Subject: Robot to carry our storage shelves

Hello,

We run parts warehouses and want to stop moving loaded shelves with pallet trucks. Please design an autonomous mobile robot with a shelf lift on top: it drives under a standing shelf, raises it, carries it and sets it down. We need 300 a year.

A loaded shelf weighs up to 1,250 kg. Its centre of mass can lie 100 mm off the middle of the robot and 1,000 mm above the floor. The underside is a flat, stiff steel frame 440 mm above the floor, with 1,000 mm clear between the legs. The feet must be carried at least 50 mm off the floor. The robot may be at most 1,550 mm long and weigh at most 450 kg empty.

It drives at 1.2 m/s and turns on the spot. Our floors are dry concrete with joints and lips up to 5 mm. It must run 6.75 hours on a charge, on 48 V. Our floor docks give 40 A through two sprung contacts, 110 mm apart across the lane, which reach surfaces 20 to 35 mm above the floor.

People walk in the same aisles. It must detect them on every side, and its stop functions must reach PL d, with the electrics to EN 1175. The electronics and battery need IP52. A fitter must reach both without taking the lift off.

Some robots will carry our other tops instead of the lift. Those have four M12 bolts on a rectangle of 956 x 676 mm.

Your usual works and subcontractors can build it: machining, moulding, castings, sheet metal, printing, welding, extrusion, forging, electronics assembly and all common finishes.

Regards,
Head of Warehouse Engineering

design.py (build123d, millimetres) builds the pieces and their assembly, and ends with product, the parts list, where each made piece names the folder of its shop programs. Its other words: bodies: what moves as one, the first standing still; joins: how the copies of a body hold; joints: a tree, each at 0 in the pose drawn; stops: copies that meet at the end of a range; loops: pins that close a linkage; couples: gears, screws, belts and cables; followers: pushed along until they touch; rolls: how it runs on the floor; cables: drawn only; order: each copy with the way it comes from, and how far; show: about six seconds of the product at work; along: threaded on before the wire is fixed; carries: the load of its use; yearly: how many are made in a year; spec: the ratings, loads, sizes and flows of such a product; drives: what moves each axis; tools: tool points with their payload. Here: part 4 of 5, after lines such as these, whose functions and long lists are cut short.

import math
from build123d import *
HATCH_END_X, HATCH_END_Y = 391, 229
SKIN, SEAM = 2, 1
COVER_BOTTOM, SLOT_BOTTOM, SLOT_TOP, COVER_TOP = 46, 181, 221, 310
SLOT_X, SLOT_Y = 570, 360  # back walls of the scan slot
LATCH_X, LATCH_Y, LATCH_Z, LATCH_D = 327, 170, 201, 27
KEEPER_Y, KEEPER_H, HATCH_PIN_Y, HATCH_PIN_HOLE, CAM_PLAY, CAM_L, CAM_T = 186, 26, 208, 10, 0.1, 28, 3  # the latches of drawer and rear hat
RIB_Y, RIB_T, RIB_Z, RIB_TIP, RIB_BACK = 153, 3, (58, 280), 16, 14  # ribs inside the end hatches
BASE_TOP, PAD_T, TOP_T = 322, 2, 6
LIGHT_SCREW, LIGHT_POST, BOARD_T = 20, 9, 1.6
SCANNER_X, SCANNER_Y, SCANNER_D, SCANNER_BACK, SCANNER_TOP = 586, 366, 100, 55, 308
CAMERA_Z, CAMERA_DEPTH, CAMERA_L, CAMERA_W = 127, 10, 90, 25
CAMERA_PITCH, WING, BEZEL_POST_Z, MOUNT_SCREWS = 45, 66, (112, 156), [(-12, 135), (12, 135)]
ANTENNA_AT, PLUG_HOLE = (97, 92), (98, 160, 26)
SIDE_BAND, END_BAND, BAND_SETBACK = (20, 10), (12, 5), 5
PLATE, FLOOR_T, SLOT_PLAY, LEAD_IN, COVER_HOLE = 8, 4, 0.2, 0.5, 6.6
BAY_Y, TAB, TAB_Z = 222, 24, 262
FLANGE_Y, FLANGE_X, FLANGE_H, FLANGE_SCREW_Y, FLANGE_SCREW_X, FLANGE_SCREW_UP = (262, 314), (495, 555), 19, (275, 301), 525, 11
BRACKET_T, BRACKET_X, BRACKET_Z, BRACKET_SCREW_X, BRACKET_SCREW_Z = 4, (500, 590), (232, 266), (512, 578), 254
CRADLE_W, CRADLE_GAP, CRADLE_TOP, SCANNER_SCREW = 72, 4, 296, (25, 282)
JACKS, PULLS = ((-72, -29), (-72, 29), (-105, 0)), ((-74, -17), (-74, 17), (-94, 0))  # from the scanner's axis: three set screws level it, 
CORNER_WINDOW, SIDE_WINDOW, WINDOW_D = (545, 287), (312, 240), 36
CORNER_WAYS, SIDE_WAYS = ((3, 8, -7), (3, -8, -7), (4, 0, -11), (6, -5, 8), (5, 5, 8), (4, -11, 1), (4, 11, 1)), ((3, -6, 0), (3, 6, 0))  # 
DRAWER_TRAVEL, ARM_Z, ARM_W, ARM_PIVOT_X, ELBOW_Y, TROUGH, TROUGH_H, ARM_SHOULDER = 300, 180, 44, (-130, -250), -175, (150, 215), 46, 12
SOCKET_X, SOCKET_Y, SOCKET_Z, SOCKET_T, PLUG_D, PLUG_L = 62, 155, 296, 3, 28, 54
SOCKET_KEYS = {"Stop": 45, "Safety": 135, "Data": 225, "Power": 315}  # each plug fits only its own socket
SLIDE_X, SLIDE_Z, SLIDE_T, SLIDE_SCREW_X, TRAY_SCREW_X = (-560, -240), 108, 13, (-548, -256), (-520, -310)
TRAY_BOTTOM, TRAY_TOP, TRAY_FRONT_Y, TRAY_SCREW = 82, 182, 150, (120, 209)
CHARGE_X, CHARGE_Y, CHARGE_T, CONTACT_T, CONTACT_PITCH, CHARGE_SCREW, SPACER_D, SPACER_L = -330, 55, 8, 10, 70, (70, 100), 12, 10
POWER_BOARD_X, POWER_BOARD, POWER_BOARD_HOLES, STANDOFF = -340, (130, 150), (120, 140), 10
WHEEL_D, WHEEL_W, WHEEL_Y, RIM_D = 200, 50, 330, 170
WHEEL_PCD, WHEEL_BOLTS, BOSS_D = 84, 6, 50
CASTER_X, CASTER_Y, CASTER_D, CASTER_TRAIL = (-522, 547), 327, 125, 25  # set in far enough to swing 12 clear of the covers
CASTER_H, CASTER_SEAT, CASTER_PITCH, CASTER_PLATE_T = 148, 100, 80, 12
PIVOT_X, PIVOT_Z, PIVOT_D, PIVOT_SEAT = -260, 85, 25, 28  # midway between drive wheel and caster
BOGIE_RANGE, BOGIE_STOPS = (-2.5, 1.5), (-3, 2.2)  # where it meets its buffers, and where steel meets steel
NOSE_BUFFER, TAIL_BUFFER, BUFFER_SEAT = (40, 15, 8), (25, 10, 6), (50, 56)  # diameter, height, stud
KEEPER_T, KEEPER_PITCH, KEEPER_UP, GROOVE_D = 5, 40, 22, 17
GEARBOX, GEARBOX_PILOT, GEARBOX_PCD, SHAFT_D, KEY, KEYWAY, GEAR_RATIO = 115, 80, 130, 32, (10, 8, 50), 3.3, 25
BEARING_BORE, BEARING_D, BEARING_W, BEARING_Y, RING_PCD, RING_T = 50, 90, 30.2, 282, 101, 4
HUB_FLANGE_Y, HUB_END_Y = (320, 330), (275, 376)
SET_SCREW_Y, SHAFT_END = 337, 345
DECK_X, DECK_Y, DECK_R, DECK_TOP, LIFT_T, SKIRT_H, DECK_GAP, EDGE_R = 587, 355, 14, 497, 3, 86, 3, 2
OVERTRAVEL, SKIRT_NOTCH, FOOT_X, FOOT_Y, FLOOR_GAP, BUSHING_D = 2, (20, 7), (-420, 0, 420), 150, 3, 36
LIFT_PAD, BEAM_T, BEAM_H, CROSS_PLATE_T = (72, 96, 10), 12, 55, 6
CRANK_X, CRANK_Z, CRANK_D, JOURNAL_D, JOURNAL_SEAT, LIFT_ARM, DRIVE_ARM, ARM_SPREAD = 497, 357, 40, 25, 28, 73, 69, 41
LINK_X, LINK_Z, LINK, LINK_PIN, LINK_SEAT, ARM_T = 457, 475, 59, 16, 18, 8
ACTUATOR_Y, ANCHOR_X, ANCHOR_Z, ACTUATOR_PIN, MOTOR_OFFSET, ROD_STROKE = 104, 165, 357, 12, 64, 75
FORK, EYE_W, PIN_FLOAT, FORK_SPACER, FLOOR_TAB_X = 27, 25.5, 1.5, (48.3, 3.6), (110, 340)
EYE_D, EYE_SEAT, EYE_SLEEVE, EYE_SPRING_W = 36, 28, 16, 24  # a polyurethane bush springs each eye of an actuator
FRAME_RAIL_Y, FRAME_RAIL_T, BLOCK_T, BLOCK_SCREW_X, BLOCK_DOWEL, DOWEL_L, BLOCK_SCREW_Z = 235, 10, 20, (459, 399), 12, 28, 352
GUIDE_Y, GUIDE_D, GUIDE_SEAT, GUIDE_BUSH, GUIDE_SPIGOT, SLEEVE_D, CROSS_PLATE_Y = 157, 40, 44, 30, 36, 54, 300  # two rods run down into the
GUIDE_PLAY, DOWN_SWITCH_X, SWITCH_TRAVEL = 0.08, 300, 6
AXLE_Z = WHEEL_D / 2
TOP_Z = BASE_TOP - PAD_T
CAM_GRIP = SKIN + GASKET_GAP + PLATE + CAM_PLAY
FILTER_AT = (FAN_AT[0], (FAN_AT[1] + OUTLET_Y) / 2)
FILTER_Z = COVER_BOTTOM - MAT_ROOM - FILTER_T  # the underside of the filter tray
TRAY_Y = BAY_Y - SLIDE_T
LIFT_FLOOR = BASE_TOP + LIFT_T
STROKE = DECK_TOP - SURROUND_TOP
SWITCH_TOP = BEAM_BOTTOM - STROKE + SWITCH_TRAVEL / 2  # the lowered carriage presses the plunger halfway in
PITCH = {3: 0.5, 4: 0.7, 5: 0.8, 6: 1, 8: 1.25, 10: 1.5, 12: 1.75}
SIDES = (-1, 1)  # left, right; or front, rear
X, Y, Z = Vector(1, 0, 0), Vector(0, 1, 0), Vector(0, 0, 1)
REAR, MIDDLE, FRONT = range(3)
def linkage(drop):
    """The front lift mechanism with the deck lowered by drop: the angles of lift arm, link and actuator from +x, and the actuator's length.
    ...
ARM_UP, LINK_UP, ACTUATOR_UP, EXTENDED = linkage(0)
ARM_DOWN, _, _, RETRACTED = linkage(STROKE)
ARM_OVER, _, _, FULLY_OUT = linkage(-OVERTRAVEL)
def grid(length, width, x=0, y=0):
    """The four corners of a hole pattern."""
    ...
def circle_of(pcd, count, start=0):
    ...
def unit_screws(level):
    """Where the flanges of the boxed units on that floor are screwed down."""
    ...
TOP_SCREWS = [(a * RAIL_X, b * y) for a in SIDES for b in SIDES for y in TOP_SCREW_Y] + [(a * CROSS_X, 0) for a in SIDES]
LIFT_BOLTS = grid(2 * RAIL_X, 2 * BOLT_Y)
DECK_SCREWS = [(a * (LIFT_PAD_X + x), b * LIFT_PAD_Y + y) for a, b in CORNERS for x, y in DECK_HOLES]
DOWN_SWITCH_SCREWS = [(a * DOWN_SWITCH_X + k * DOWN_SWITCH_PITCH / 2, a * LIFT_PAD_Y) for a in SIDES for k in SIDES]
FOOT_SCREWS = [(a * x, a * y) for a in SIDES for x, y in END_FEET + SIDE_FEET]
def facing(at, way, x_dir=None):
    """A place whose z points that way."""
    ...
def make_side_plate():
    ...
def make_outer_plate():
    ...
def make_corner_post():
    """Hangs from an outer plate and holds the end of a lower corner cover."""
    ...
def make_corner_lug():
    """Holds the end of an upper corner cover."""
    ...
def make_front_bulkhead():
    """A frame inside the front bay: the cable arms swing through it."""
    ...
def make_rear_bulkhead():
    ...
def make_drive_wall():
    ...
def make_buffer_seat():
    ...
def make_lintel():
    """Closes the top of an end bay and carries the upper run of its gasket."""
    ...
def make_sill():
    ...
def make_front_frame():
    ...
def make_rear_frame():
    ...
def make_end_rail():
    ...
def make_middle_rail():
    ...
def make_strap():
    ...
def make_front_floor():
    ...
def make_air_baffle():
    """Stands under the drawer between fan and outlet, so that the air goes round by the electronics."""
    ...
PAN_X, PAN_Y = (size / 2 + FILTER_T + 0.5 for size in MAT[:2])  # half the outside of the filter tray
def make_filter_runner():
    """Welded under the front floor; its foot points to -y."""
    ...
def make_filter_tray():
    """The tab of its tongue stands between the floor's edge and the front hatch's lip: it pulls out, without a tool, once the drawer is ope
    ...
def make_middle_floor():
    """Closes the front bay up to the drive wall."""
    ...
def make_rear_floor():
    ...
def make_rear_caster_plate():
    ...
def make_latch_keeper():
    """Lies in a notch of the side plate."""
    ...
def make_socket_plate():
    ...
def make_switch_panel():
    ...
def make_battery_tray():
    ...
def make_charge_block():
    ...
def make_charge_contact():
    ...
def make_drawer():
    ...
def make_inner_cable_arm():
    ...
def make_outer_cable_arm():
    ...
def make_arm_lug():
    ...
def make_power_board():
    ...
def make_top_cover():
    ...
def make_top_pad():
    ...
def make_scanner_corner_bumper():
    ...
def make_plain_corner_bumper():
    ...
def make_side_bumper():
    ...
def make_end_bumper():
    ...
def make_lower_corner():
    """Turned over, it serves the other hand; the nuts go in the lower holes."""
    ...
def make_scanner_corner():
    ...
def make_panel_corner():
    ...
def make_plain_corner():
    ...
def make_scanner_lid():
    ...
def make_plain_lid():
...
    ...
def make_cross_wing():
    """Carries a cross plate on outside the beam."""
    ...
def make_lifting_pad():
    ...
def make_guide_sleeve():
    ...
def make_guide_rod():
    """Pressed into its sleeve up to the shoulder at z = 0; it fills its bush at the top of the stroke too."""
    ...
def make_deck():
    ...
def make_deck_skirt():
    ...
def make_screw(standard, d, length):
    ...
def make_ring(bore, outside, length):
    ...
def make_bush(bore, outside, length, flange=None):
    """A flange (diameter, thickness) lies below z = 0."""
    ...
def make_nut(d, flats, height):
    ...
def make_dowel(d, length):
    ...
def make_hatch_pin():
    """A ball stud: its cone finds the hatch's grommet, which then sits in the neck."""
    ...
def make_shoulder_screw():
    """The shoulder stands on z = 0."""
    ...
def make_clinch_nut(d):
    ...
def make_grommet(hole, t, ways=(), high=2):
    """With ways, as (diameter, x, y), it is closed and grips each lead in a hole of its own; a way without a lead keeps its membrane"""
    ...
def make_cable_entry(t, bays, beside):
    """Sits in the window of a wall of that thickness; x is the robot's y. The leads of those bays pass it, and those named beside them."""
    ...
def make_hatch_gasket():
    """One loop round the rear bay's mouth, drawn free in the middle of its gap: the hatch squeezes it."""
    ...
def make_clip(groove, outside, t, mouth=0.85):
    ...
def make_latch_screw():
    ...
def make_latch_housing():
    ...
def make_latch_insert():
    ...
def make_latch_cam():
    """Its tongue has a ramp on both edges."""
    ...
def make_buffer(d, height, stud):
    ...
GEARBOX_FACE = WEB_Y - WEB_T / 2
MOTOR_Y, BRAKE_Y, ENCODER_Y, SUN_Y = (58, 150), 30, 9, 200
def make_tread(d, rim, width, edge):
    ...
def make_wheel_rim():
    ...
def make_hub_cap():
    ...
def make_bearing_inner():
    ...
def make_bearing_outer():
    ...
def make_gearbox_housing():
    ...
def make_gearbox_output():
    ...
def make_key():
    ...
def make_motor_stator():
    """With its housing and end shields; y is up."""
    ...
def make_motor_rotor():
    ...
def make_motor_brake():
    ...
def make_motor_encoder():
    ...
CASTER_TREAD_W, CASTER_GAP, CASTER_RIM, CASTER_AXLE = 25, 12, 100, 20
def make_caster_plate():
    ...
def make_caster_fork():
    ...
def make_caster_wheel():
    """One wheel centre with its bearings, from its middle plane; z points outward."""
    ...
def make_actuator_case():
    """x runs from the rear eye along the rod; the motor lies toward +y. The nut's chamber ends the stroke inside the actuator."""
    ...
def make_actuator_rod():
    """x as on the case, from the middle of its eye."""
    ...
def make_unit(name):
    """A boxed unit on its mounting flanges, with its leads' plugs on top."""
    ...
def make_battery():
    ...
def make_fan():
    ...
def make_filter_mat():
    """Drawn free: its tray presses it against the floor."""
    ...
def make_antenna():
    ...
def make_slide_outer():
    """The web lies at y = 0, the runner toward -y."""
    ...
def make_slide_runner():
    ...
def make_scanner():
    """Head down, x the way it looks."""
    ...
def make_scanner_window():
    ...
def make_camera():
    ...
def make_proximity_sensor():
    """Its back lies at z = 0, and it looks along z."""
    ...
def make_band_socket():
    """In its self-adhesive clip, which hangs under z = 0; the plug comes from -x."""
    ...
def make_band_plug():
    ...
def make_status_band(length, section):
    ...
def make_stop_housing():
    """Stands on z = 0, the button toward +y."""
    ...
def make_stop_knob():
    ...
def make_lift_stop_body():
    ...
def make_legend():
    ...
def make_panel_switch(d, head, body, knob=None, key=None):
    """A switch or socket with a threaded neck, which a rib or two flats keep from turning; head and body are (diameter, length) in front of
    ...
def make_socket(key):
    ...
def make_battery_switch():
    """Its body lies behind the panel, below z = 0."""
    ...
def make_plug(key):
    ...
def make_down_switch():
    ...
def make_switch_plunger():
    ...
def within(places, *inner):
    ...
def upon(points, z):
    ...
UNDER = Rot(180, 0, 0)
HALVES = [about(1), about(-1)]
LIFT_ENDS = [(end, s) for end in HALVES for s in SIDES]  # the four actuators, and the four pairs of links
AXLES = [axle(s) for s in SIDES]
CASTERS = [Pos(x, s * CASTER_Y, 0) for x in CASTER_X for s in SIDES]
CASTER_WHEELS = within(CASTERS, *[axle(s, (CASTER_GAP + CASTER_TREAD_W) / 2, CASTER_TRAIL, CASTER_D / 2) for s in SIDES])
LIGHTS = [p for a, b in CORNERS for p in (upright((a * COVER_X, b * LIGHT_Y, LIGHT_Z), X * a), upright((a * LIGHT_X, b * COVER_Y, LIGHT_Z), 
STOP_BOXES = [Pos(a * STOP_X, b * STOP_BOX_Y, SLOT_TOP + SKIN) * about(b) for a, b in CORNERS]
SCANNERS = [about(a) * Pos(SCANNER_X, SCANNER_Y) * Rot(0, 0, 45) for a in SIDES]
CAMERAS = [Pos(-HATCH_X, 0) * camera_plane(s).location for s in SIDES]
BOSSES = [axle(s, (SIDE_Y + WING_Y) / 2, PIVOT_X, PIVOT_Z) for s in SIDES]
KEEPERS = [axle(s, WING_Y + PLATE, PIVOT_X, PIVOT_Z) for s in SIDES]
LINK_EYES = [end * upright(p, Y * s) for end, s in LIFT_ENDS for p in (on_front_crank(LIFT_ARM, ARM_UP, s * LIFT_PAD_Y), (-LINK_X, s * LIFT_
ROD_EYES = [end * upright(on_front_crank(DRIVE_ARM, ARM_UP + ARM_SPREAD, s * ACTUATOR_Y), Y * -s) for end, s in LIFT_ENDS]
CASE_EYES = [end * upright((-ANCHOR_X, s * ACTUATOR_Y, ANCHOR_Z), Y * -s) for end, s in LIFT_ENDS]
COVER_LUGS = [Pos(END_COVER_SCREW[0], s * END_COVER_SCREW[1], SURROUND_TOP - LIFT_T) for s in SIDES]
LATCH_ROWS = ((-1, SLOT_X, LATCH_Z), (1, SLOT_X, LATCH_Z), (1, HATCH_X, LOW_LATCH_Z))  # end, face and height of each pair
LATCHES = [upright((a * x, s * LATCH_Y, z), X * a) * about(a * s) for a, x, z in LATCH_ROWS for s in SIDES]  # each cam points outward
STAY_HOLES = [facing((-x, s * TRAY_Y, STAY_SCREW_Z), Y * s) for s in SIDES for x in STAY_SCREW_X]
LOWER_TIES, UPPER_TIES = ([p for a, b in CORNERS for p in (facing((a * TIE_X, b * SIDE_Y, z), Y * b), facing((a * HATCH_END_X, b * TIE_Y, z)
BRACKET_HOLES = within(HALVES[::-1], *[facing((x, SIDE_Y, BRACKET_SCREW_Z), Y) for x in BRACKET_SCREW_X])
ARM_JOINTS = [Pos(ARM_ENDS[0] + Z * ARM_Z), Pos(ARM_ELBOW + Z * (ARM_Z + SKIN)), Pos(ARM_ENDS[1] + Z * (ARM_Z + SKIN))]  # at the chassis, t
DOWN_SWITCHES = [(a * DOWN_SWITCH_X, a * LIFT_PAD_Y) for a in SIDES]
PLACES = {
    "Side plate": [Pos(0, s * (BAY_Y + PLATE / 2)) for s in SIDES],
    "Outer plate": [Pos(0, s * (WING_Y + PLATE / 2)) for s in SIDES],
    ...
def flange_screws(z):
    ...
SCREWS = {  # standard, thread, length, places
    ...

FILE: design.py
    "Board screw": ("ISO7380", 3, 6, upon(grid(*POWER_BOARD_HOLES, POWER_BOARD_X), TRAY_BOTTOM + STANDOFF + BOARD_T)),
    "Runner screw": ("ISO7380", 4, 6, [facing((x, s * (TRAY_Y - SKIN), SLIDE_Z), Y * -s) for s in SIDES for x in TRAY_SCREW_X]),
    "Slide screw": ("ISO7380", 4, 12, [facing((x, s * (BAY_Y - 4.5), SLIDE_Z), Y * -s) for s in SIDES for x in SLIDE_SCREW_X]),
    "Hatch screw": ("ISO7380", 4, 6, [facing((-SLOT_X, s * TRAY_SCREW[0], TRAY_SCREW[1]), -X) for s in SIDES]),
    "Stay screw": ("ISO7380", 5, 8, within(STAY_HOLES, Pos(0, 0, -SKIN - RIB_T) * UNDER)),
    "Cam screw": ("ISO7380", 4, 8, within(LATCHES, Pos(0, 0, -CAM_GRIP - CAM_T) * UNDER)),
    "Bezel screw": ("TAPPING", 4.2, 16, [facing((2 * SKIN - SLOT_X, y, z), X) for y, z in BEZEL_POSTS]),
    "Mount screw": ("ISO7380", 4, 6, [facing((-SLOT_X, y, z), -X) for y, z in MOUNT_SCREWS]),
    "Camera screw": ("ISO7380", 3, 6, within(CAMERAS, *[Pos(k * CAMERA_PITCH / 2, 0, -CAMERA_W - SKIN) * UNDER for k in SIDES])),
    "Light screw": ("TAPPING", 2.2, 6.5, within(LIGHTS, *[Pos(0, s * LIGHT_SCREW, -LIGHT_POST - BOARD_T) * UNDER for s in SIDES])),
    "Stop housing screw": ("ISO7380", 4, 10, within(STOP_BOXES, *[Pos(0, y, -SKIN) * UNDER for y in (-14, 14)])),
    "Lid screw": ("ISO7380", 5, 10, flange_screws(SLOT_BOTTOM + FLANGE_SCREW_UP)),
    "Shelf screw": ("ISO7380", 5, 10, flange_screws(SLOT_TOP - FLANGE_SCREW_UP)),
    "Lower corner screw": ("ISO7380", 5, 12, within(LOWER_TIES, Pos(0, 0, -PLATE) * UNDER)),
    "Upper corner screw": ("ISO7380", 5, 12, within(UPPER_TIES, Pos(0, 0, -PLATE) * UNDER)),
    "Scanner screw": ("ISO7380", 5, 10, within(SCANNERS, *[facing((-SCANNER_BACK - BRACKET_T, s * SCANNER_SCREW[0], SCANNER_SCREW[1]), -X) for s in SIDES])),
    "Levelling screw": ("ISO4026", 5, 12, within(SCANNERS, *within(upon(JACKS, CRADLE_Z - 12), UNDER))),
    "Cradle screw": ("ISO4762", 5, 16, within(SCANNERS, *within(upon(PULLS, BRACKET_Z[0]), UNDER))),
    "Bracket screw": ("ISO4762", 6, 16, within(BRACKET_HOLES, Pos(0, 0, -PLATE) * UNDER)),
    "Cover screw": ("ISO10642", 6, 16, upon(TOP_SCREWS, TOP_Z)),
    "Keeper screw": ("ISO4762", 6, 12, within(KEEPERS, *[Pos(a * KEEPER_PITCH / 2, KEEPER_UP, KEEPER_T) for a in SIDES])),
    "Gearbox screw": ("ISO4762", 8, 45, within(AXLES, *upon(circle_of(GEARBOX_PCD, 4, 45), HOUSING_FLANGE[1]))),
    "Ring screw": ("ISO7380", 4, 12, within(AXLES, *upon(circle_of(RING_PCD, 6), BEARING_Y + BEARING_W + RING_T))),
    "Hub set screw": ("ISO4026", 6, 8, within(AXLES, facing((0.01 - SHAFT_D / 2 - 8, 0, SET_SCREW_Y), -X))),
    "Wheel bolt": ("ISO4762", 8, 20, within(AXLES, *upon(circle_of(WHEEL_PCD, WHEEL_BOLTS, 30), HUB_FLANGE_Y[1] + 12))),
    "Caster screw": ("ISO4762", 8, 16, within(CASTERS, *[Pos(x, y, CASTER_H - 6) * UNDER for x, y in grid(CASTER_PITCH, CASTER_PITCH)])),
    "Block screw": ("ISO4762", 10, 25, [end * facing((-x, s * (FRAME_RAIL_Y + FRAME_RAIL_T), BLOCK_SCREW_Z), Y * s) for end, s in LIFT_ENDS for x in BLOCK_SCREW_X]),

    "Lift unit screw": ("ISO7380", 3, 6, upon(unit_screws(LIFT_FLOOR) + DOWN_SWITCH_SCREWS, LIFT_FLOOR + 3)),
    "Foot screw": ("ISO10642", 4, 10, within(upon(FOOT_SCREWS, BASE_TOP), UNDER)),
    "Lift bolt": ("ISO4017", 12, 35, upon(LIFT_BOLTS, LIFT_FLOOR + 2.5)),
    "End cover screw": ("ISO10642", 4, 10, within(HALVES, *within(COVER_LUGS, Pos(0, 0, LIFT_T)))),
    "Deck screw": ("ISO10642", 6, 12, upon(DECK_SCREWS, DECK_TOP)),
}
PLACES.update({name: screw[3] for name, screw in SCREWS.items()})


def copies(name, piece):
    return [place * piece for place in PLACES[name]]


def screws(name):
    return copies(name, make_screw(*SCREWS[name][:3]))


if __name__ == "__main__":
    assembly = Compound(children=[
        *copies("Side plate", make_side_plate()),  # Side plate
        *copies("Outer plate", make_outer_plate()),  # Outer plate
        *copies("Front bulkhead", make_front_bulkhead()),  # Front bulkhead
        *copies("Rear bulkhead", make_rear_bulkhead()),  # Rear bulkhead
        *copies("Drive wall", make_drive_wall()),  # Drive wall
        *copies("Buffer seat", make_buffer_seat()),  # Buffer seat
        *copies("Lintel", make_lintel()),  # Lintel
        *copies("Sill", make_sill()),  # Sill
        *copies("Arm lug", make_arm_lug()),  # Arm lug
        *copies("Front frame", make_front_frame()),  # Front frame
        *copies("Rear frame", make_rear_frame()),  # Rear frame
        *copies("End rail", make_end_rail()),  # End rail
        *copies("Middle rail", make_middle_rail()),  # Middle rail
        *copies("Strap", make_strap()),  # Strap
        *copies("Front floor", make_front_floor()),  # Front floor
        *copies("Middle floor", make_middle_floor()),  # Middle floor
        *copies("Rear floor", make_rear_floor()),  # Rear floor
        *copies("Rear caster plate", make_rear_caster_plate()),  # Rear caster plate
        *copies("Latch keeper", make_latch_keeper()),  # Latch keeper
        *copies("Hatch pin", make_hatch_pin()),  # Hatch pin
        *copies("Hatch grommet", make_grommet(HATCH_PIN_HOLE, SKIN, [(5, 0, 0)])),  # Hatch grommet
        *copies("Hatch gasket", make_hatch_gasket()),  # Hatch gasket
        *copies("Corner post", make_corner_post()),  # Corner post
        *copies("Corner lug", make_corner_lug()),  # Corner lug
        *copies("Corner grommet", make_grommet(WINDOW_D, PLATE, CORNER_WAYS)),  # Corner grommet
        *copies("Side grommet", make_grommet(WINDOW_D, PLATE, SIDE_WAYS)),  # Side grommet
        *copies("Front cable entry", make_cable_entry(FLOOR_T, (REAR, MIDDLE), "charge")),  # Front cable entry
        *copies("Rear cable entry", make_cable_entry(PLATE, (REAR,), "")),  # Rear cable entry
        *copies("Inner cable arm", make_inner_cable_arm()),  # Inner cable arm
        *copies("Outer cable arm", make_outer_cable_arm()),  # Outer cable arm
        *copies("Arm screw", make_shoulder_screw()),  # Arm screw
        *copies("Arm nut", make_clinch_nut(6)),  # Arm nut
        *copies("Socket plate", make_socket_plate()),  # Socket plate
        *copies("Switch panel", make_switch_panel()),  # Switch panel
        *copies("Battery tray", make_battery_tray()),  # Battery tray
        *copies("Battery", make_battery()),  # Battery
        *copies("Battery nut", make_clinch_nut(6)),  # Battery nut
        *copies("Charge block", make_charge_block()),  # Charge block
        *copies("Charge contact", make_charge_contact()),  # Charge contact
        *copies("Contact spacer", make_ring(6.4, SPACER_D, SPACER_L)),  # Contact spacer
        *copies("Contact washer", make_ring(6.4, 18, 1.6)),  # Contact washer
        *copies("Fan", make_fan()),  # Fan
        *copies("Air baffle", make_air_baffle()),  # Air baffle
        *copies("Filter runner", make_filter_runner()),  # Filter runner
        *copies("Filter tray", make_filter_tray()),  # Filter tray
        *copies("Filter mat", make_filter_mat()),  # Filter mat
        *copies("Battery switch", make_battery_switch()),  # Battery switch
        *copies("Brake release switch", make_panel_switch(22, (28, 6), (20, 22), (24, 6, 14))),  # Brake release switch
        *copies("Charge socket", make_socket(270)),  # Charge socket
        *copies("Stop socket", make_socket(SOCKET_KEYS["Stop"])),  # Stop socket
        *copies("Safety socket", make_socket(SOCKET_KEYS["Safety"])),  # Safety socket
        *copies("Data socket", make_socket(SOCKET_KEYS["Data"])),  # Data socket
        *copies("Power socket", make_socket(SOCKET_KEYS["Power"])),  # Power socket
        *copies("Stop plug", make_plug(SOCKET_KEYS["Stop"])),  # Stop plug
        *copies("Safety plug", make_plug(SOCKET_KEYS["Safety"])),  # Safety plug
        *copies("Data plug", make_plug(SOCKET_KEYS["Data"])),  # Data plug
        *copies("Power plug", make_plug(SOCKET_KEYS["Power"])),  # Power plug
        *copies("Panel nut", make_nut(22, 27, 6)),  # Panel nut
        *copies("Computer", make_unit("Computer")),  # Computer
        *copies("Safety PLC", make_unit("Safety PLC")),  # Safety PLC
        *copies("Safety relay", make_unit("Safety relay")),  # Safety relay
        *copies("Router", make_unit("Router")),  # Router
        *copies("Motor controller", make_unit("Motor controller")),  # Motor controller
        *copies("Converter", make_unit("Converter")),  # Converter
        *copies("Inertial sensor", make_unit("Inertial sensor")),  # Inertial sensor
        *copies("Contactor", make_unit("Contactor")),  # Contactor
        *copies("Fuse box", make_unit("Fuse box")),  # Fuse box
        *copies("Speaker", make_unit("Speaker")),  # Speaker
        *copies("Lift controller", make_unit("Lift controller")),  # Lift controller
        *copies("Drawer", make_drawer()),  # Drawer
        *copies("Drawer nut", make_clinch_nut(4)),  # Drawer nut
        *copies("Drawer grommet", make_grommet(PLUG_HOLE[2], SKIN)),  # Drawer grommet
        *copies("Latch housing", make_latch_housing()),  # Latch housing
        *copies("Latch insert", make_latch_insert()),  # Latch insert
        *copies("Latch nut", make_nut(16, 19, 3)),  # Latch nut
        *copies("Latch cam", make_latch_cam()),  # Latch cam
        *copies("Antenna", make_antenna()),  # Antenna
        *copies("Slide channel", make_slide_outer()),  # Slide channel
        *copies("Slide runner", make_slide_runner()),  # Slide runner
        *copies("Standoff", make_ring(3, 4.2, STANDOFF)),  # Standoff
        *copies("Power board", make_power_board()),  # Power board
        *copies("Camera bezel", make_camera_bezel()),  # Camera bezel
        *copies("Camera bracket", make_camera_bracket()),  # Camera bracket
        *copies("Depth camera", make_camera()),  # Depth camera
        *copies("Front hatch", make_front_hatch()),  # Front hatch
        *copies("Rear hatch", make_rear_hatch()),  # Rear hatch
        *copies("Hatch rib", make_hatch_rib()),  # Hatch rib
        *copies("Hatch stay", make_hatch_stay()),  # Hatch stay
        *copies("Stay nut", make_clinch_nut(5)),  # Stay nut
        *copies("Side hatch", make_side_hatch()),  # Side hatch
        *copies("Side light band", make_status_band(2 * HATCH_END_X - 12, SIDE_BAND)),  # Side light band
        *copies("End light band", make_status_band(2 * HATCH_END_Y - 8, END_BAND)),  # End light band
        *copies("Band socket", make_band_socket()),  # Band socket
        *copies("Band plug", make_band_plug()),  # Band plug
        *copies("Latch screw", make_latch_screw()),  # Latch screw
        *copies("Lower corner", make_lower_corner()),  # Lower corner
        *copies("Lower corner nut", make_clinch_nut(5)),  # Lower corner nut
        *copies("Upper corner nut", make_clinch_nut(5)),  # Upper corner nut
        *copies("Scanner lid", make_scanner_lid()),  # Scanner lid
        *copies("Plain lid", make_plain_lid()),  # Plain lid
        *copies("Scanner corner", make_scanner_corner()),  # Scanner corner
        *copies("Panel corner", make_panel_corner()),  # Panel corner
        *copies("Plain corner", make_plain_corner()),  # Plain corner
        *copies("Scanner shelf", make_scanner_shelf()),  # Scanner shelf
        *copies("Plain shelf", make_plain_shelf()),  # Plain shelf
        *copies("Control panel", make_control_panel()),  # Control panel
        *copies("Key switch", make_panel_switch(16, (19, 2), (13.5, 22), (2, 12, 7))),  # Key switch
        *copies("Push button", make_panel_switch(16, (19, 2), (13.5, 22))),  # Push button
        *copies("Button nut", make_nut(16, 19, 3)),  # Button nut
        *copies("Light lens", make_light_lens()),  # Light lens
        *copies("Light board", make_light_board()),  # Light board
        *copies("Stop button housing", make_stop_housing()),  # Stop button housing
        *copies("Stop button", make_stop_knob()),  # Stop button
        *copies("Sensor bracket", make_sensor_bracket()),  # Sensor bracket
        *copies("Proximity sensor", make_proximity_sensor()),  # Proximity sensor
        *copies("Scanner bracket", make_scanner_bracket()),  # Scanner bracket
        *copies("Scanner cradle", make_scanner_cradle()),  # Scanner cradle
        *copies("Bracket nut", make_clinch_nut(6)),  # Bracket nut
        *copies("Safety scanner", make_scanner()),  # Safety scanner
        *copies("Scanner window", make_scanner_window()),  # Scanner window
        *copies("Top cover", make_top_cover()),  # Top cover
        *copies("Top pad", make_top_pad()),  # Top pad
        *copies("Scanner corner bumper", make_scanner_corner_bumper()),  # Scanner corner bumper
        *copies("Plain corner bumper", make_plain_corner_bumper()),  # Plain corner bumper
        *copies("Side bumper", make_side_bumper()),  # Side bumper
        *copies("End bumper", make_end_bumper()),  # End bumper
        *copies("Bogie web", make_bogie_web()),  # Bogie web
        *copies("Bogie boss", make_bogie_boss()),  # Bogie boss
        *copies("Bogie plate", make_bogie_plate()),  # Bogie plate
        *copies("Bogie bush", make_bush(PIVOT_D + 0.02, PIVOT_SEAT, 28.5, (35, 1.5))),  # Bogie bush
        *copies("Nose buffer", make_buffer(*NOSE_BUFFER)),  # Nose buffer
        *copies("Tail buffer", make_buffer(*TAIL_BUFFER)),  # Tail buffer
        *copies("Pivot pin", make_pivot_pin()),  # Pivot pin
        *copies("Keeper plate", make_keeper_plate()),  # Keeper plate
        *copies("Gearbox housing", make_gearbox_housing()),  # Gearbox housing
        *copies("Gearbox output", make_gearbox_output()),  # Gearbox output
        *copies("Shaft key", make_key()),  # Shaft key
        *copies("Motor stator", make_motor_stator()),  # Motor stator
        *copies("Motor rotor", make_motor_rotor()),  # Motor rotor
        *copies("Motor brake", make_motor_brake()),  # Motor brake
        *copies("Motor encoder", make_motor_encoder()),  # Motor encoder
        *copies("Bearing housing", make_bearing_housing()),  # Bearing housing
        *copies("Wheel hub", make_wheel_hub()),  # Wheel hub
        *copies("Wheel rim", make_wheel_rim()),  # Wheel rim
        *copies("Wheel bearing inner", make_bearing_inner()),  # Wheel bearing inner
        *copies("Wheel bearing outer", make_bearing_outer()),  # Wheel bearing outer
        *copies("Bearing ring", make_bearing_ring()),  # Bearing ring
        *copies("Hub circlip", make_clip(47, 60, 2, 0.15)),  # Hub circlip
        *copies("Hub cap", make_hub_cap()),  # Hub cap
        *copies("Drive tyre", make_tread(WHEEL_D, RIM_D, WHEEL_W, 3)),  # Drive tyre
        *copies("Caster plate", make_caster_plate()),  # Caster plate
        *copies("Caster fork", make_caster_fork()),  # Caster fork
        *copies("Caster wheel", make_caster_wheel()),  # Caster wheel
        *copies("Caster tyre", make_tread(CASTER_D, CASTER_RIM, CASTER_TREAD_W, 6)),  # Caster tyre
        *copies("Lift floor", make_lift_floor()),  # Lift floor
        *copies("Plug grommet", make_grommet(BUSHING_D, LIFT_T, [(PLUG_D, 0, 0)], 6)),  # Plug grommet
        *copies("Surround wall", make_surround_wall()),  # Surround wall
        *copies("Stop pocket", make_stop_pocket()),  # Stop pocket
        *copies("Surround side", make_surround_side()),  # Surround side
        *copies("Surround end", make_surround_end()),  # Surround end
        *copies("Frame rail", make_frame_rail()),  # Frame rail
        *copies("Anchor plate", make_anchor_plate()),  # Anchor plate
        *copies("Guide housing", make_guide_housing()),  # Guide housing
        *copies("Sole plate", make_sole_plate()),  # Sole plate
        *copies("Cover lug", make_cover_lug()),  # Cover lug
        *copies("Lift washer", make_ring(13, 24, 2.5)),  # Lift washer
        *copies("Lift stop body", make_lift_stop_body()),  # Lift stop body
        *copies("Lift stop legend", make_legend()),  # Lift stop legend
        *copies("Lift stop button", make_stop_knob()),  # Lift stop button
        *copies("Down switch", make_down_switch()),  # Down switch
        *copies("Switch plunger", make_switch_plunger()),  # Switch plunger
        *copies("Pivot block", make_pivot_block()),  # Pivot block
        *copies("Block dowel", make_dowel(BLOCK_DOWEL, DOWEL_L)),  # Block dowel
        *copies("Crank bush", make_bush(JOURNAL_D + 0.02, JOURNAL_SEAT, BLOCK_T - 1.5, (35, 1.5))),  # Crank bush
        *copies("Crankshaft", make_crankshaft()),  # Crankshaft
        *copies("Lift arm", make_lift_arm()),  # Lift arm
        *copies("Drive arm", make_drive_arm()),  # Drive arm
        *copies("Fork spacer", make_fork_spacer()),  # Fork spacer
        *copies("Link", make_link()),  # Link
        *copies("Link bush", make_bush(LINK_PIN + 0.03, LINK_SEAT, BEAM_T)),  # Link bush
        *copies("Link pin", make_link_pin()),  # Link pin
        *copies("Link clip", make_clip(*LINK_CLIP)),  # Link clip
        *copies("Actuator case", make_actuator_case()),  # Actuator case
        *copies("Actuator rod", make_actuator_rod()),  # Actuator rod
        *copies("Eye spring", make_ring(EYE_SLEEVE, EYE_SEAT, EYE_SPRING_W)),  # Eye spring
        *copies("Eye sleeve", make_bush(ACTUATOR_PIN + 0.05, EYE_SLEEVE, EYE_W)),  # Eye sleeve
        *copies("Actuator pin", make_actuator_pin()),  # Actuator pin
        *copies("Actuator clip", make_clip(*ACTUATOR_CLIP)),  # Actuator clip
        *copies("Lift beam", make_lift_beam()),  # Lift beam
        *copies("Cross plate", make_cross_plate()),  # Cross plate
        *copies("Cross wing", make_cross_wing()),  # Cross wing
        *copies("Lifting pad", make_lifting_pad()),  # Lifting pad
        *copies("Guide sleeve", make_guide_sleeve()),  # Guide sleeve
        *copies("Guide rod", make_guide_rod()),  # Guide rod
        *copies("Guide bush", make_bush(GUIDE_D, GUIDE_SEAT, GUIDE_BUSH)),  # Guide bush
        *copies("Deck", make_deck()),  # Deck
        *copies("Deck skirt", make_deck_skirt()),  # Deck skirt
        *screws("Fan screw"),  # Fan screw
        *screws("Charge block screw"),  # Charge block screw
        *screws("Terminal screw"),  # Terminal screw
        *screws("Contact screw"),  # Contact screw
        *screws("Battery screw"),  # Battery screw
        *screws("Floor unit screw"),  # Floor unit screw
        *screws("Drawer unit screw"),  # Drawer unit screw
        *screws("Board screw"),  # Board screw
        *screws("Runner screw"),  # Runner screw
        *screws("Slide screw"),  # Slide screw
        *screws("Hatch screw"),  # Hatch screw
        *screws("Stay screw"),  # Stay screw
        *screws("Cam screw"),  # Cam screw
        *screws("Bezel screw"),  # Bezel screw
        *screws("Mount screw"),  # Mount screw
        *screws("Camera screw"),  # Camera screw
        *screws("Light screw"),  # Light screw
        *screws("Stop housing screw"),  # Stop housing screw
        *screws("Lid screw"),  # Lid screw
        *screws("Shelf screw"),  # Shelf screw
        *screws("Lower corner screw"),  # Lower corner screw
        *screws("Upper corner screw"),  # Upper corner screw
        *screws("Scanner screw"),  # Scanner screw
        *screws("Levelling screw"),  # Levelling screw
        *screws("Cradle screw"),  # Cradle screw
        *screws("Bracket screw"),  # Bracket screw
        *screws("Cover screw"),  # Cover screw
        *screws("Keeper screw"),  # Keeper screw
        *screws("Gearbox screw"),  # Gearbox screw
        *screws("Ring screw"),  # Ring screw
        *screws("Hub set screw"),  # Hub set screw
        *screws("Wheel bolt"),  # Wheel bolt
        *screws("Caster screw"),  # Caster screw
        *screws("Block screw"),  # Block screw
        *screws("Lift unit screw"),  # Lift unit screw
        *screws("Foot screw"),  # Foot screw
        *screws("Lift bolt"),  # Lift bolt
        *screws("End cover screw"),  # End cover screw
        *screws("Deck screw"),  # Deck screw
    ])


# ---------------------------------------------------------------- The product


def every(*names):
    return [f"{name}-{k + 1}" for name in names for k in range(len(PLACES[name]))]


def share(k, count, *names):
    """The k-th of count equal shares of those pieces' copies: one side's, one corner's."""
    return [c for name in names for c in every(name)[k * len(PLACES[name]) // count:(k + 1) * len(PLACES[name]) // count]]


def place_of(copy):
    name, _, number = copy.rpartition("-")
    return PLACES[name][int(number) - 1]


def spot(place, x=0, y=0, z=0):
    return (place * Pos(x, y, z)).position


def listed(vector):
    return [round(v, 4) for v in vector]


def made(material, finish, *names):
    return {name: {"folder": name.lower().replace(" ", "_"), "material": material, "finish": finish} for name in names}


def bought(what, finish, material, grams, *threads, **more):
    return {"bought": what, "finish": finish, "material": material, "grams": grams, **({"threads": list(threads)} if threads else {}), **more}


def thread(d, start, end, male=False, pitch=None):
    return {"male": male, "d": d, "pitch": pitch or PITCH[d], "from": list(start), "to": list(end)}


S355, BLACK, ZINC = "structural steel S355", "#1c1d1f paint", "zinc steel"
GEARMOTOR = "gearmotor IP65: brushless servomotor 48 V 1000 W 3.2 N m 3000 rpm, spring brake 24 V 4.5 N m with two diode-coupled inputs, safety encoder with two outputs, planetary gearbox 25:1"
# The actuators' end switches trip at the working height and 0.5 over the lower stop; run-on ends on the buffered stop inside each, 2 higher, which is made for its stall force
ACTUATOR = "linear actuator IP66 48 V 150 W 6800 N 75 mm stroke, self-locking lead screw, Hall encoder, adjustable end switches, eyes bored 28"
# The two bushes of an actuator give 4 kN/mm together: 0.25 out of step moves at most 0.5 kN to the leading one of a pair, which then carries 6.2 kN at the worst
EYE_BUSH = "bonded polyurethane bush 12 x 28 x 25.5, 95 Shore A, 8 kN/mm radial, on a PTFE-lined steel sleeve"
CASTER = "twin-wheel swivel castor 125 x 2 x 25, polyurethane, 700 kg, sealed bearings"
DRIVE_WHEEL = "drive wheel 200 x 50, polyurethane on aluminium, 800 kg"
WHEEL_BEARING = "double-row angular contact ball bearing 3210-2RS 50 x 90 x 30.2"
SCANNER = "safety laser scanner IP65 24 V 7 W, 275 degrees, switched fields, Ethernet"
STOP = "emergency stop button in housing IP65, two channels"
LIFT_STOP = "emergency stop button 22 mm, two channels, 5 mm travel, IP65 front and back with moulded lead"
BAND_CONNECTOR = "inline connector pair M8 IP67, 4 poles, 12 V 2 A, with self-adhesive clip"
SLIDE = "telescopic drawer slide 45 x 13 x 320, full extension, 45 kg a pair"
LATCH = "quarter-turn latch M16 with slotted insert and detent"
LIMIT = "plunger limit switch IP67 24 V, 6 mm travel"
NECK = thread(22, (0, 0, 0), (0, 0, -12), True, 1.5)
LOCKS = {**dict.fromkeys(("Bezel screw", "Light screw"), ""),  # no liquid thread lock where a screw meets plastic or carries current
         **dict.fromkeys(("Floor unit screw", "Drawer unit screw", "Stop housing screw", "Fan screw", "Charge block screw", "Terminal screw", "Contact screw", "Battery screw",
                          "Lift unit screw", "Levelling screw", "Cradle screw"), " with nylon patch")}
BUTTON_NECK = thread(16, (0, 0, 0), (0, 0, -12), True, 1)

pieces = {
    **made(S355, BLACK, "Side plate", "Outer plate", "Front bulkhead", "Rear bulkhead", "Front frame", "Rear frame", "End rail", "Middle rail", "Strap", "Front floor", "Middle floor", "Rear floor",
           "Rear caster plate", "Latch keeper", "Corner post", "Corner lug", "Socket plate", "Switch panel", "Lift floor", "Surround side", "Surround end", "Frame rail", "Anchor plate", "Sole plate", "Cover lug", "Deck",
           "Drive wall", "Buffer seat", "Sill", "Arm lug", "Guide housing", "Air baffle"),
    **made("steel DC01", BLACK, "Battery tray", "Control panel", "Surround wall", "Stop pocket", "Filter runner"),
    **made("mild steel S235", BLACK, "Lower corner", "Scanner corner", "Panel corner", "Plain corner", "Sensor bracket", "Lintel"),
    **made(S355, BLACK, "Deck skirt", "Scanner lid", "Plain lid", "Scanner shelf", "Plain shelf"),
    **made(S355, ZINC, "Bogie web", "Bogie boss", "Bogie plate", "Keeper plate", "Bearing ring", "Fork spacer", "Pivot block", "Crankshaft", "Lift arm", "Drive arm", "Link",
           "Lift beam", "Cross plate", "Cross wing", "Lifting pad", "Guide sleeve"),
    **made("mild steel S235", ZINC, "Scanner bracket", "Scanner cradle"),
    **made("galvanised steel DX51D", ZINC, "Drawer", "Camera bracket", "Inner cable arm", "Outer cable arm", "Filter tray"),
    **made("alloy steel 42CrMo4", "steel", "Pivot pin", "Link pin", "Actuator pin", "Wheel hub"),
    **made("alloy steel 42CrMo4", "chrome", "Guide rod"),
    **made("aluminium 6061-T6", "aluminium", "Bearing housing", "Top cover"),
    **made("aluminium 5052-H32", BLACK, "Front hatch", "Rear hatch", "Side hatch", "Hatch rib", "Hatch stay"),
    **made("brass C260", "brass", "Charge contact"),
    **made("acetal (POM)", "black plastic", "Charge block"),
    **made("rubber EPDM", "black rubber", "Top pad"),
    **made("ABS", "#1c1d1f plastic", "Scanner corner bumper", "Plain corner bumper", "Side bumper", "End bumper", "Camera bezel"),
    **made("PC", "white plastic", "Light lens"),
    **made("FR4", "green plastic", "Power board", "Light board"),
    **{name: {"bought": f"{standard} {'' if standard == 'TAPPING' else 'M'}{d}x{length}" + LOCKS.get(name, " with thread lock")} for name, (standard, d, length, _) in SCREWS.items()},
    "Contact washer": bought("large washer 6.4 x 18 x 1.6", ZINC, "steel", 3),
    "Contact spacer": bought("brass spacer 6.4 x 12 x 10", "brass", "brass", 7),
    **{name: {"bought": f"CLINCH M{d}"} for name, d in (("Drawer nut", 4), ("Stay nut", 5), ("Lower corner nut", 5), ("Upper corner nut", 5), ("Battery nut", 6), ("Bracket nut", 6), ("Arm nut", 6))},
    "Corner grommet": bought("split seven-way cable grommet for a 36 hole in 8 plate", "black rubber", "rubber EPDM", 14),
    "Side grommet": bought("split two-way cable grommet for a 36 hole in 8 plate", "black rubber", "rubber EPDM", 15),
    "Hatch grommet": bought("rubber grommet 5 bore for a 10 hole in 2 sheet", "black rubber", "rubber EPDM", 1),
    "Hatch gasket": bought("self-adhesive closed-cell foam strip 6 x 8 with a slip-coated skin, 20 kPa at 25%, 1600 long", "black rubber", "EPDM foam", 10),
    "Drawer grommet": bought("rubber grommet for a 26 hole in 2 sheet", "black rubber", "rubber EPDM", 2),
    "Front cable entry": bought("split membrane cable entry plate IP54 for a 74 x 72 window in 4 plate", "black rubber", "rubber EPDM", 42),
    "Rear cable entry": bought("split membrane cable entry plate IP54 for a 74 x 72 window in 8 plate", "black rubber", "rubber EPDM", 66),
    "Arm screw": bought("low-head shoulder screw M6 x 8, shoulder 12 x 2.2, with nylon patch", "stainless steel", "stainless steel", 11, thread(6, (0, 0, 0), (0, 0, -8), True)),
    "Plug grommet": bought("collared rubber grommet 28 bore for a 36 hole in 3 sheet", "black rubber", "rubber EPDM", 7),
    "Latch housing": bought(LATCH, "blackened steel", "zinc", 12, thread(16, (0, 0, 0), (0, 0, -10), True, 1)),
    "Latch insert": bought(LATCH, "blackened steel", "zinc", 10, thread(4, (0, 0, 0.2 - CAM_GRIP - CAM_T), (0, 0, 11 - CAM_GRIP - CAM_T))),
    "Latch cam": bought("latch tongue 28 x 3 for a 6 square", ZINC, "steel", 10),
    "Hatch pin": bought("cone-tipped ball stud M5 x 7 with thread lock", ZINC, "steel", 4, thread(5, (0, 0, 0), (0, 0, -7), True)),
    "Block dowel": {"bought": f"ISO2338 {BLOCK_DOWEL}x{DOWEL_L}"},
    **dict.fromkeys(("Latch nut", "Button nut"), bought("thin panel nut M16 x 1, 19 across flats", "nickel", "brass", 3, thread(16, (0, 0, 0), (0, 0, 3), pitch=1))),
    "Standoff": {"bought": "STANDOFF M3x10"},
    "Lift washer": {"bought": "ISO7089 M12"},
    "Link clip": {"bought": "DIN6799 12"},
    "Actuator clip": {"bought": "DIN6799 9"},
    "Hub circlip": bought("circlip DIN 471 50 x 2", "blackened steel", "spring steel", 11, flexible=True),
    "Panel nut": bought("panel nut M22 x 1.5", "nickel", "brass", 12, thread(22, (0, 0, 0), (0, 0, 6), pitch=1.5)),
    "Latch screw": bought("slotted panel screw M6 x 12, head 19", "blackened steel", "steel", 10, thread(6, (0, 0, 0), (0, 0, -12), True)),
    "Shaft key": bought("parallel key DIN 6885 A 10 x 8 x 50", "steel", "steel", 30),
    "Hub cap": bought("NBR sealing cap for a 32 bore", "black rubber", "rubber NBR", 12),
    "Bogie bush": bought("flanged plain bush 25 x 28 x 30, bronze with PTFE", "bronze", "bronze", 36),
    "Crank bush": bought("flanged plain bush 25 x 28 x 20, bronze with PTFE", "bronze", "bronze", 26),
    "Link bush": bought("plain bush 16 x 18 x 12, bronze with PTFE", "bronze", "bronze", 5),
    "Guide bush": bought("wrapped plain bush ISO 3547 40 x 44 x 30, bronze with PTFE", "bronze", "bronze", 64),
    **{name: bought(f"rubber buffer {d} x {height} with M{stud} stud", "black rubber", "rubber", grams, thread(stud, (0, 0, 0), (0, 0, -stud - 2), True))
       for name, (d, height, stud), grams in (("Nose buffer", NOSE_BUFFER, 40), ("Tail buffer", TAIL_BUFFER, 12))},
    "Wheel rim": bought(DRIVE_WHEEL, "aluminium", "aluminium", 1000),
    "Drive tyre": bought(DRIVE_WHEEL, "#067a48 plastic", "polyurethane", 660),
    "Wheel bearing inner": bought(WHEEL_BEARING, "steel", "steel", 240),
    "Wheel bearing outer": bought(WHEEL_BEARING, "steel", "steel", 440),
    "Gearbox housing": bought(GEARMOTOR, "#8d8a80 paint", "steel", 5200, *[thread(8, (*p, GEARBOX_FACE), (*p, GEARBOX_FACE - 18)) for p in circle_of(GEARBOX_PCD, 4, 45)]),
    "Gearbox output": bought(GEARMOTOR, "steel", "steel", 1150),
    "Motor stator": bought(GEARMOTOR, "black paint", "steel", 3100),
    "Motor rotor": bought(GEARMOTOR, "steel", "steel", 1600),
    "Motor brake": bought(GEARMOTOR, "dark grey paint", "steel", 900),
    "Motor encoder": bought(GEARMOTOR, "black plastic", "aluminium", 130),
    "Caster plate": bought(CASTER, ZINC, "steel", 800),
    "Caster fork": bought(CASTER, ZINC, "steel", 1100),
    "Caster wheel": bought(CASTER, "#4a2b25 paint", "cast iron", 950),
    "Caster tyre": bought(CASTER, "#a9786c plastic", "polyurethane", 130),
    "Actuator case": bought(ACTUATOR, "dark grey paint", "aluminium", 3800),
    "Actuator rod": bought(ACTUATOR, "stainless steel", "stainless steel", 600),
    "Eye spring": bought(EYE_BUSH, "#b5651d plastic", "polyurethane", 12),
    "Eye sleeve": bought(EYE_BUSH, "steel", "steel", 18),
    "Battery": bought("lithium NMC battery 47.7 V 34.2 Ah with protection board, 100 A fuse, thermistor, CAN gauge, on/off input and switched charge input", "dark grey paint", "aluminium", 13600),
    "Computer": bought("fanless industrial computer 24 V 25 W", "aluminium", "aluminium", 1100),
    "Safety PLC": bought("modular safety PLC 24 V 8 W with two-encoder speed monitor", "yellow plastic", "PC", 700),
    "Safety relay": bought("safety relay 24 V, two channels, PL e: four circuits 6 A, each through two force-guided contacts in series, and a feedback circuit", "yellow plastic", "PC", 240),
    "Router": bought("dual-band Wi-Fi router with Ethernet switch 24 V 6 W", "blue paint", "aluminium", 290),
    "Antenna": bought("self-adhesive dual-band Wi-Fi antenna 44 x 10", "black plastic", "FR4", 2),
    "Fuse box": bought("fuse box 58 V with return bar, fuses 2 x 40 A, 25 A and 10 A", "black plastic", "PA6-GF30", 350),
    "Motor controller": bought("servo drive 48 V 30 A, 75 A peak, with 24 V logic supply, safe torque off and brake output", "black paint", "aluminium", 600),
    "Converter": bought("DC/DC converter 48 V to 24 V 10 A", "aluminium", "aluminium", 700),
    "Inertial sensor": bought("inertial sensor, 6 axes, USB", "orange paint", "aluminium", 50),
    "Contactor": bought("safety contactor 60 V 200 A, coil 24 V with suppressor", "black plastic", "PA6-GF30", 450),
    "Speaker": bought("boxed loudspeaker with amplifier 10 W", "black plastic", "ABS", 300),
    "Lift controller": bought("four-channel actuator controller IP65 48 V 20 A, keeps them in step by their Hall encoders", "aluminium", "aluminium", 1200),
    "Fan": bought("fan 92 x 92 x 25, 12 V 3 W", "black plastic", "PBT-GF30", 100),
    "Filter mat": bought("G3 filter mat 120 x 300 x 7", "dark grey felt", "polyester felt", 6),
    "Battery switch": bought("battery disconnect switch 60 V 200 A", "red plastic", "PA6-GF30", 220, thread(22, (0, 0, 0), (0, 0, 14), True, 1.5)),
    "Brake release switch": bought("selector switch 22 mm, three positively driven contacts, 24 V 3 A", "black plastic", "PA6-GF30", 40, NECK),
    "Charge socket": bought("socket for the cable charger, 60 V 20 A", "black plastic", "PA6-GF30", 40, NECK),
    **{f"{name} {half}": bought(f"twist-lock circular connector pair IP67, coding {code}, 60 V 30 A", *rest) for name, code in zip(SOCKET_KEYS, "ABCD")
       for half, *rest in (("socket", "nickel", "brass", 50, NECK), ("plug", "black plastic", "PA6-GF30", 45))},
    "Band socket": bought(BAND_CONNECTOR, "black plastic", "PA6-GF30", 5),
    "Band plug": bought(BAND_CONNECTOR, "black plastic", "PA6-GF30", 4),
    "Key switch": bought("key switch 16 mm, three positions, 24 V, IP65 front and back with moulded lead", "chrome", "brass", 30, BUTTON_NECK),
    "Push button": bought("lit push button 16 mm, 24 V, IP65 front and back with moulded lead", "stainless steel", "stainless steel", 20, BUTTON_NECK),
    "Slide channel": bought(SLIDE, ZINC, "steel", 330),
    "Slide runner": bought(SLIDE, ZINC, "steel", 200, *[thread(4, (x, -SLIDE_T, 0), (x, -7.5, 0)) for x in TRAY_SCREW_X]),
    "Safety scanner": bought(SCANNER, "#2a2b2d paint", "aluminium", 1000, *[thread(5, *[(x - SCANNER_BACK, s * SCANNER_SCREW[0], SCANNER_SCREW[1]) for x in (0, 10)]) for s in SIDES]),
    "Scanner window": bought(SCANNER, "#0c0c0e plastic", "PC", 150),
    "Depth camera": bought("stereo depth camera 90 x 25 x 25, USB 5 V 2 W", "#77797c plastic", "aluminium", 72, *[thread(3, (k * CAMERA_PITCH / 2, 0, -CAMERA_W), (k * CAMERA_PITCH / 2, 0, 5 - CAMERA_W)) for k in SIDES]),
    "Proximity sensor": bought("infrared proximity sensor IP67 12 V, self-adhesive", "black plastic", "ABS", 8),
    "Side light band": bought("self-adhesive RGB LED band IP65 20 x 10 in smoked silicone, 12 V 5 W, 770 long", "#26292b plastic", "silicone", 170),
    "End light band": bought("self-adhesive RGB LED band IP65 12 x 5 in smoked silicone, 12 V 3 W, 450 long", "#26292b plastic", "silicone", 30),
    "Stop button housing": bought(STOP, "#e0b010 plastic", "PC", 90, *[thread(4, (0, y, 0), (0, y, 9)) for y in (-14, 14)]),
    "Stop button": bought(STOP, "#e8482e plastic", "PC", 12),
    "Lift stop body": bought(LIFT_STOP, "black plastic", "PA6-GF30", 40, thread(22, (0, 0, 0), (0, 0, -16), True, 1.5)),
    "Lift stop legend": bought("yellow legend disc for a 22 mm stop button", "#e6dc3c plastic", "PC", 5),
    "Lift stop button": bought(LIFT_STOP, "#e8482e plastic", "PC", 12),
    "Down switch": bought(LIMIT, "black plastic", "PA6-GF30", 35),
    "Switch plunger": bought(LIMIT, "steel", "steel", 6),
}

# ---- What moves
HANDS, ENDS = ("left", "right"), ("front", "rear")
FOUR = [f"{end} {hand}" for end in ENDS for hand in HANDS]
LIFT_FOUR = ["front left", "front right", "rear right", "rear left"]
TWINS = [f"{corner} caster wheel {number}" for corner in FOUR for number in (1, 2)]
bodies = {"frame": ["Side plate-1"], "deck": every("Deck", "Deck skirt", "Deck screw", "Lift beam", "Cross plate", "Cross wing", "Lifting pad", "Guide sleeve", "Guide rod") + every("Link bush")[1::2]}
joints = [{"name": "lift", "type": "slide", "on": "frame", "moves": "deck", "at": [0, 0, DECK_TOP], "axis": [0, 0, 1], "range": [-STROKE, OVERTRAVEL]}]
stops = [{"joint": "lift", "at": OVERTRAVEL, "between": ["Actuator rod-1", "Actuator case-1"]}, {"joint": "lift", "at": -STROKE, "between": ["Lifting pad-1", "Pivot block-1"]}]
loops, couples, followers, drives = [], [], [], []


def hinge(name, on, at, axis=Y, **more):
    joints.append({"name": name, "type": "hinge", "on": on, "moves": name, "at": listed(at), "axis": listed(axis), **more})

for k, (hand, s) in enumerate(zip(HANDS, SIDES)):
    bogie, wheel, rotor = f"{hand} bogie", f"{hand} wheel", f"{hand} rotor"
    bodies[bogie] = share(k, 2, "Bogie web", "Bogie boss", "Bogie plate", "Bogie bush", "Nose buffer", "Tail buffer", "Gearbox housing", "Motor stator", "Motor brake", "Motor encoder", "Bearing housing",
                          "Wheel bearing outer", "Bearing ring", "Ring screw", "Gearbox screw") + share(k, 4, "Caster plate", "Caster screw")
    bodies[wheel] = share(k, 2, "Wheel hub", "Wheel rim", "Drive tyre", "Wheel bolt", "Hub set screw", "Hub cap", "Hub circlip", "Wheel bearing inner", "Gearbox output", "Shaft key")
    bodies[rotor] = share(k, 2, "Motor rotor")
    hinge(bogie, "frame", BOSSES[k].position, range=list(BOGIE_RANGE), holds_by="load")  # it rocks as the wheels follow an uneven floor
    hinge(wheel, bogie, (0, s * WHEEL_Y, AXLE_Z), -Y)
    hinge(rotor, bogie, (0, s * sum(MOTOR_Y) / 2, AXLE_Z), -Y)
    stops += [{"joint": bogie, "at": at, "between": [f"{buffer}-{k + 1}", seat]} for at, buffer, seat in zip(BOGIE_RANGE[::-1], ("Nose buffer", "Tail buffer"), share(k, 2, "Buffer seat"))]
    couples.append({"follows": rotor, "drive": wheel, "ratio": GEAR_RATIO, "between": share(k, 2, "Motor rotor", "Gearbox output"), "unit": True})
    drives.append({"joint": wheel, "by": share(k, 2, "Motor stator", "Motor rotor"), "rated": 75, "peak": 190, "speed": 690, "brake": True})

for k, corner in enumerate(FOUR):
    swivel = f"{corner} swivel"
    bodies[swivel] = share(k, 4, "Caster fork")
    hinge(swivel, f"{HANDS[k]} bogie" if k < 2 else "frame", spot(CASTERS[k], z=CASTER_H - 12), Z)
    for twin in (2 * k, 2 * k + 1):  # each turns by itself, so that the pair swivels without skidding
        bodies[TWINS[twin]] = share(twin, 8, "Caster wheel", "Caster tyre")
        hinge(TWINS[twin], swivel, CASTER_WHEELS[twin].position, -Y)

for k, (end, a) in enumerate(zip(ENDS, SIDES)):
    bodies[f"{end} crank"] = share(k, 2, "Crankshaft", "Lift arm", "Drive arm", "Fork spacer") + share(k, 2, "Link bush")[::2] + share(k, 4, "Actuator pin", "Actuator clip")
    hinge(f"{end} crank", "frame", (a * CRANK_X, 0, CRANK_Z), Y * a, range=[round(ARM_DOWN - ARM_UP, 2), round(ARM_OVER - ARM_UP, 2)])
    bodies[f"{end} switch"] = share(k, 2, "Switch plunger")
    joints.append({"name": f"{end} switch", "type": "slide", "on": "frame", "moves": f"{end} switch", "at": [*DOWN_SWITCHES[k], SWITCH_TOP], "axis": [0, 0, 1], "range": [-SWITCH_TRAVEL, 0]})
    followers.append({"joint": f"{end} switch", "between": share(k, 2, "Switch plunger", "Lift beam"), "toward": 1})

for k, corner in enumerate(LIFT_FOUR):
    crank, link, case, ram, turn = f"{ENDS[k // 2]} crank", f"{corner} link", f"{corner} actuator", f"{corner} rod", Y * SIDES[k // 2]
    bodies[link] = share(k, 4, "Link", "Link pin", "Link clip")
    bodies[ram], bodies[case] = (share(k, 4, half) + share(eye, 8, "Eye spring", "Eye sleeve") for half, eye in (("Actuator rod", k), ("Actuator case", k + 4)))
    hinge(link, crank, LINK_EYES[2 * k].position, turn)
    hinge(case, "frame", CASE_EYES[k].position, turn)
    joints.append({"name": ram, "type": "slide", "on": case, "moves": ram, "at": listed(ROD_EYES[k].position), "axis": listed((ROD_EYES[k].position - CASE_EYES[k].position).normalized()),
                   "range": [round(RETRACTED - EXTENDED, 2), round(FULLY_OUT - EXTENDED, 2)], "holds_by": share(k, 4, "Actuator case", "Actuator rod")})
    loops += [{"between": [link, "deck"], "at": listed(LINK_EYES[2 * k + 1].position), "axis": [0, 1, 0]}, {"between": [ram, crank], "at": listed(ROD_EYES[k].position), "axis": [0, 1, 0]}]

bodies["drawer"] = every("Drawer", "Drawer nut", "Drawer grommet", "Standoff", "Slide runner", "Runner screw", "Camera bracket", "Depth camera", "Camera screw", "Mount screw", "Front hatch", "Hatch screw",
                         "Hatch stay", "Stay nut", "Stay screw", "Camera bezel", "Bezel screw", "Antenna", "Computer", "Safety PLC", "Safety relay", "Router", "Motor controller", "Drawer unit screw",
                         "Power board", "Board screw") + share(2, 3, "Arm screw", "Arm nut")
bodies["rear hatch"] = every("Rear hatch", "Hatch grommet") + share(2, 3, "Band socket", "Band plug")
DOORS, DOOR_LATCHES = ("drawer", "rear hatch"), (range(2), range(2, 6))
LATCH_NAMES = [f"{corner} latch" for corner in FOUR] + [f"rear {hand} lower latch" for hand in HANDS]
UNLATCHED = [{LATCH_NAMES[n]: 90 for n in numbers} for numbers in DOOR_LATCHES]
for k, (door, more) in enumerate(zip(DOORS, ({"at": [sum(SLIDE_X) / 2, -TRAY_Y, SLIDE_Z], "range": [0, DRAWER_TRAVEL]}, {"at": [SLOT_X, -HATCH_PIN_Y, LATCH_Z], "range": [0, 120], "comes_out": True}))):
    bodies[door] += share(k, 2, "End light band", "Hatch rib") + [c for n in DOOR_LATCHES[k] for c in share(n, 6, "Latch housing", "Latch nut")]
    joints.append({"name": door, "type": "slide", "on": "frame", "moves": door, "axis": [SIDES[k], 0, 0], **more, "after": UNLATCHED[k], "holds_by": share(2 * k, 6, "Latch cam", "Latch keeper")})
bodies["filter tray"] = every("Filter tray", "Filter mat")
joints.append({"name": "filter tray", "type": "slide", "on": "frame", "moves": "filter tray", "at": [FILTER_AT[0], FILTER_AT[1] + PAN_Y, FILTER_Z], "axis": [-1, 0, 0], "range": [0, 200], "comes_out": True,
               "after": {**UNLATCHED[0], "drawer": DRAWER_TRAVEL}, "holds_by": every("Filter mat", "Front floor")})
stops.append({"joint": "filter tray", "at": 0, "between": every("Filter tray", "Front floor")})
stops += [{"joint": "drawer", "at": at, "between": ["Slide runner-1", "Slide channel-1"]} for at in (0, DRAWER_TRAVEL)] + [{"joint": "rear hatch", "at": 0, "between": ["Hatch grommet-1", "Hatch pin-1"]}]
ARM_BODIES = ("inner cable arm", "outer cable arm")
bodies[ARM_BODIES[0]], bodies[ARM_BODIES[1]] = every("Inner cable arm") + share(1, 3, "Arm screw", "Arm nut"), every("Outer cable arm")
hinge(ARM_BODIES[0], "frame", ARM_JOINTS[0].position, Z)
hinge(ARM_BODIES[1], ARM_BODIES[0], ARM_JOINTS[1].position, Z)
loops.append({"between": [ARM_BODIES[1], "drawer"], "at": listed(ARM_JOINTS[2].position), "axis": [0, 0, 1]})
for k, latch in enumerate(LATCH_NAMES):
    pair, a = share(k, 6, "Latch insert", "Latch housing"), LATCH_ROWS[k // 2][0]
    bodies[latch] = share(k, 6, "Latch insert", "Latch cam", "Cam screw")
    hinge(latch, DOORS[a > 0], LATCHES[k].position, X * a, range=[0, 90], holds_by=pair)
    stops += [{"joint": latch, "at": at, "between": pair} for at in (0, 90)]

LEVERAGE = min(linkage(drop)[3] - linkage(drop + 1)[3] for drop in range(STROKE))
drives.append({"joint": "lift", "by": share(0, 4, "Actuator case", "Actuator rod"), "rated": round(4 * 6800 * LEVERAGE, -2), "peak": round(4 * 8500 * LEVERAGE, -2), "speed": 19, "brake": True})

# ---- Joins. All welds are MIG fillets with a leg of 0.7 x the thinner piece, 6 at most, run all round where they close a bay and on the bogies, and TIG on the covers and hatches; "glue" is acrylic foam tape, or elastic polyurethane under the bumpers, drawn without its thickness
joins = []


def join(kind, first, second):
    """Each copy of first to each of second."""
    joins.extend([a, b, kind] for a in first for b in second)


def join_shares(kind, count, first, second):
    for k in range(count):
        join(kind, share(k, count, first), share(k, count, second))


LIDS, SHELVES = every("Scanner lid", "Plain lid"), every("Scanner shelf", "Plain shelf")
UPPERS = every("Scanner corner", "Panel corner", "Plain corner")
BUMPERS = every("Scanner corner bumper", "Plain corner bumper", "Side bumper", "End bumper")
join("weld", every("Side plate"), every("Front bulkhead", "Rear bulkhead", "Front frame", "Rear frame", "Front floor", "Middle floor", "Rear floor", "End rail", "Middle rail", "Strap", "Drive wall", "Lintel", "Sill"))
join("weld", every("Outer plate"), every("Front bulkhead", "Rear bulkhead", "Front frame", "Rear frame", "Middle rail", "Strap"))
join("weld", every("Rear frame"), every("Rear caster plate") + ["End rail-2"])
join("weld", every("Front bulkhead"), every("Front floor", "Middle floor"))
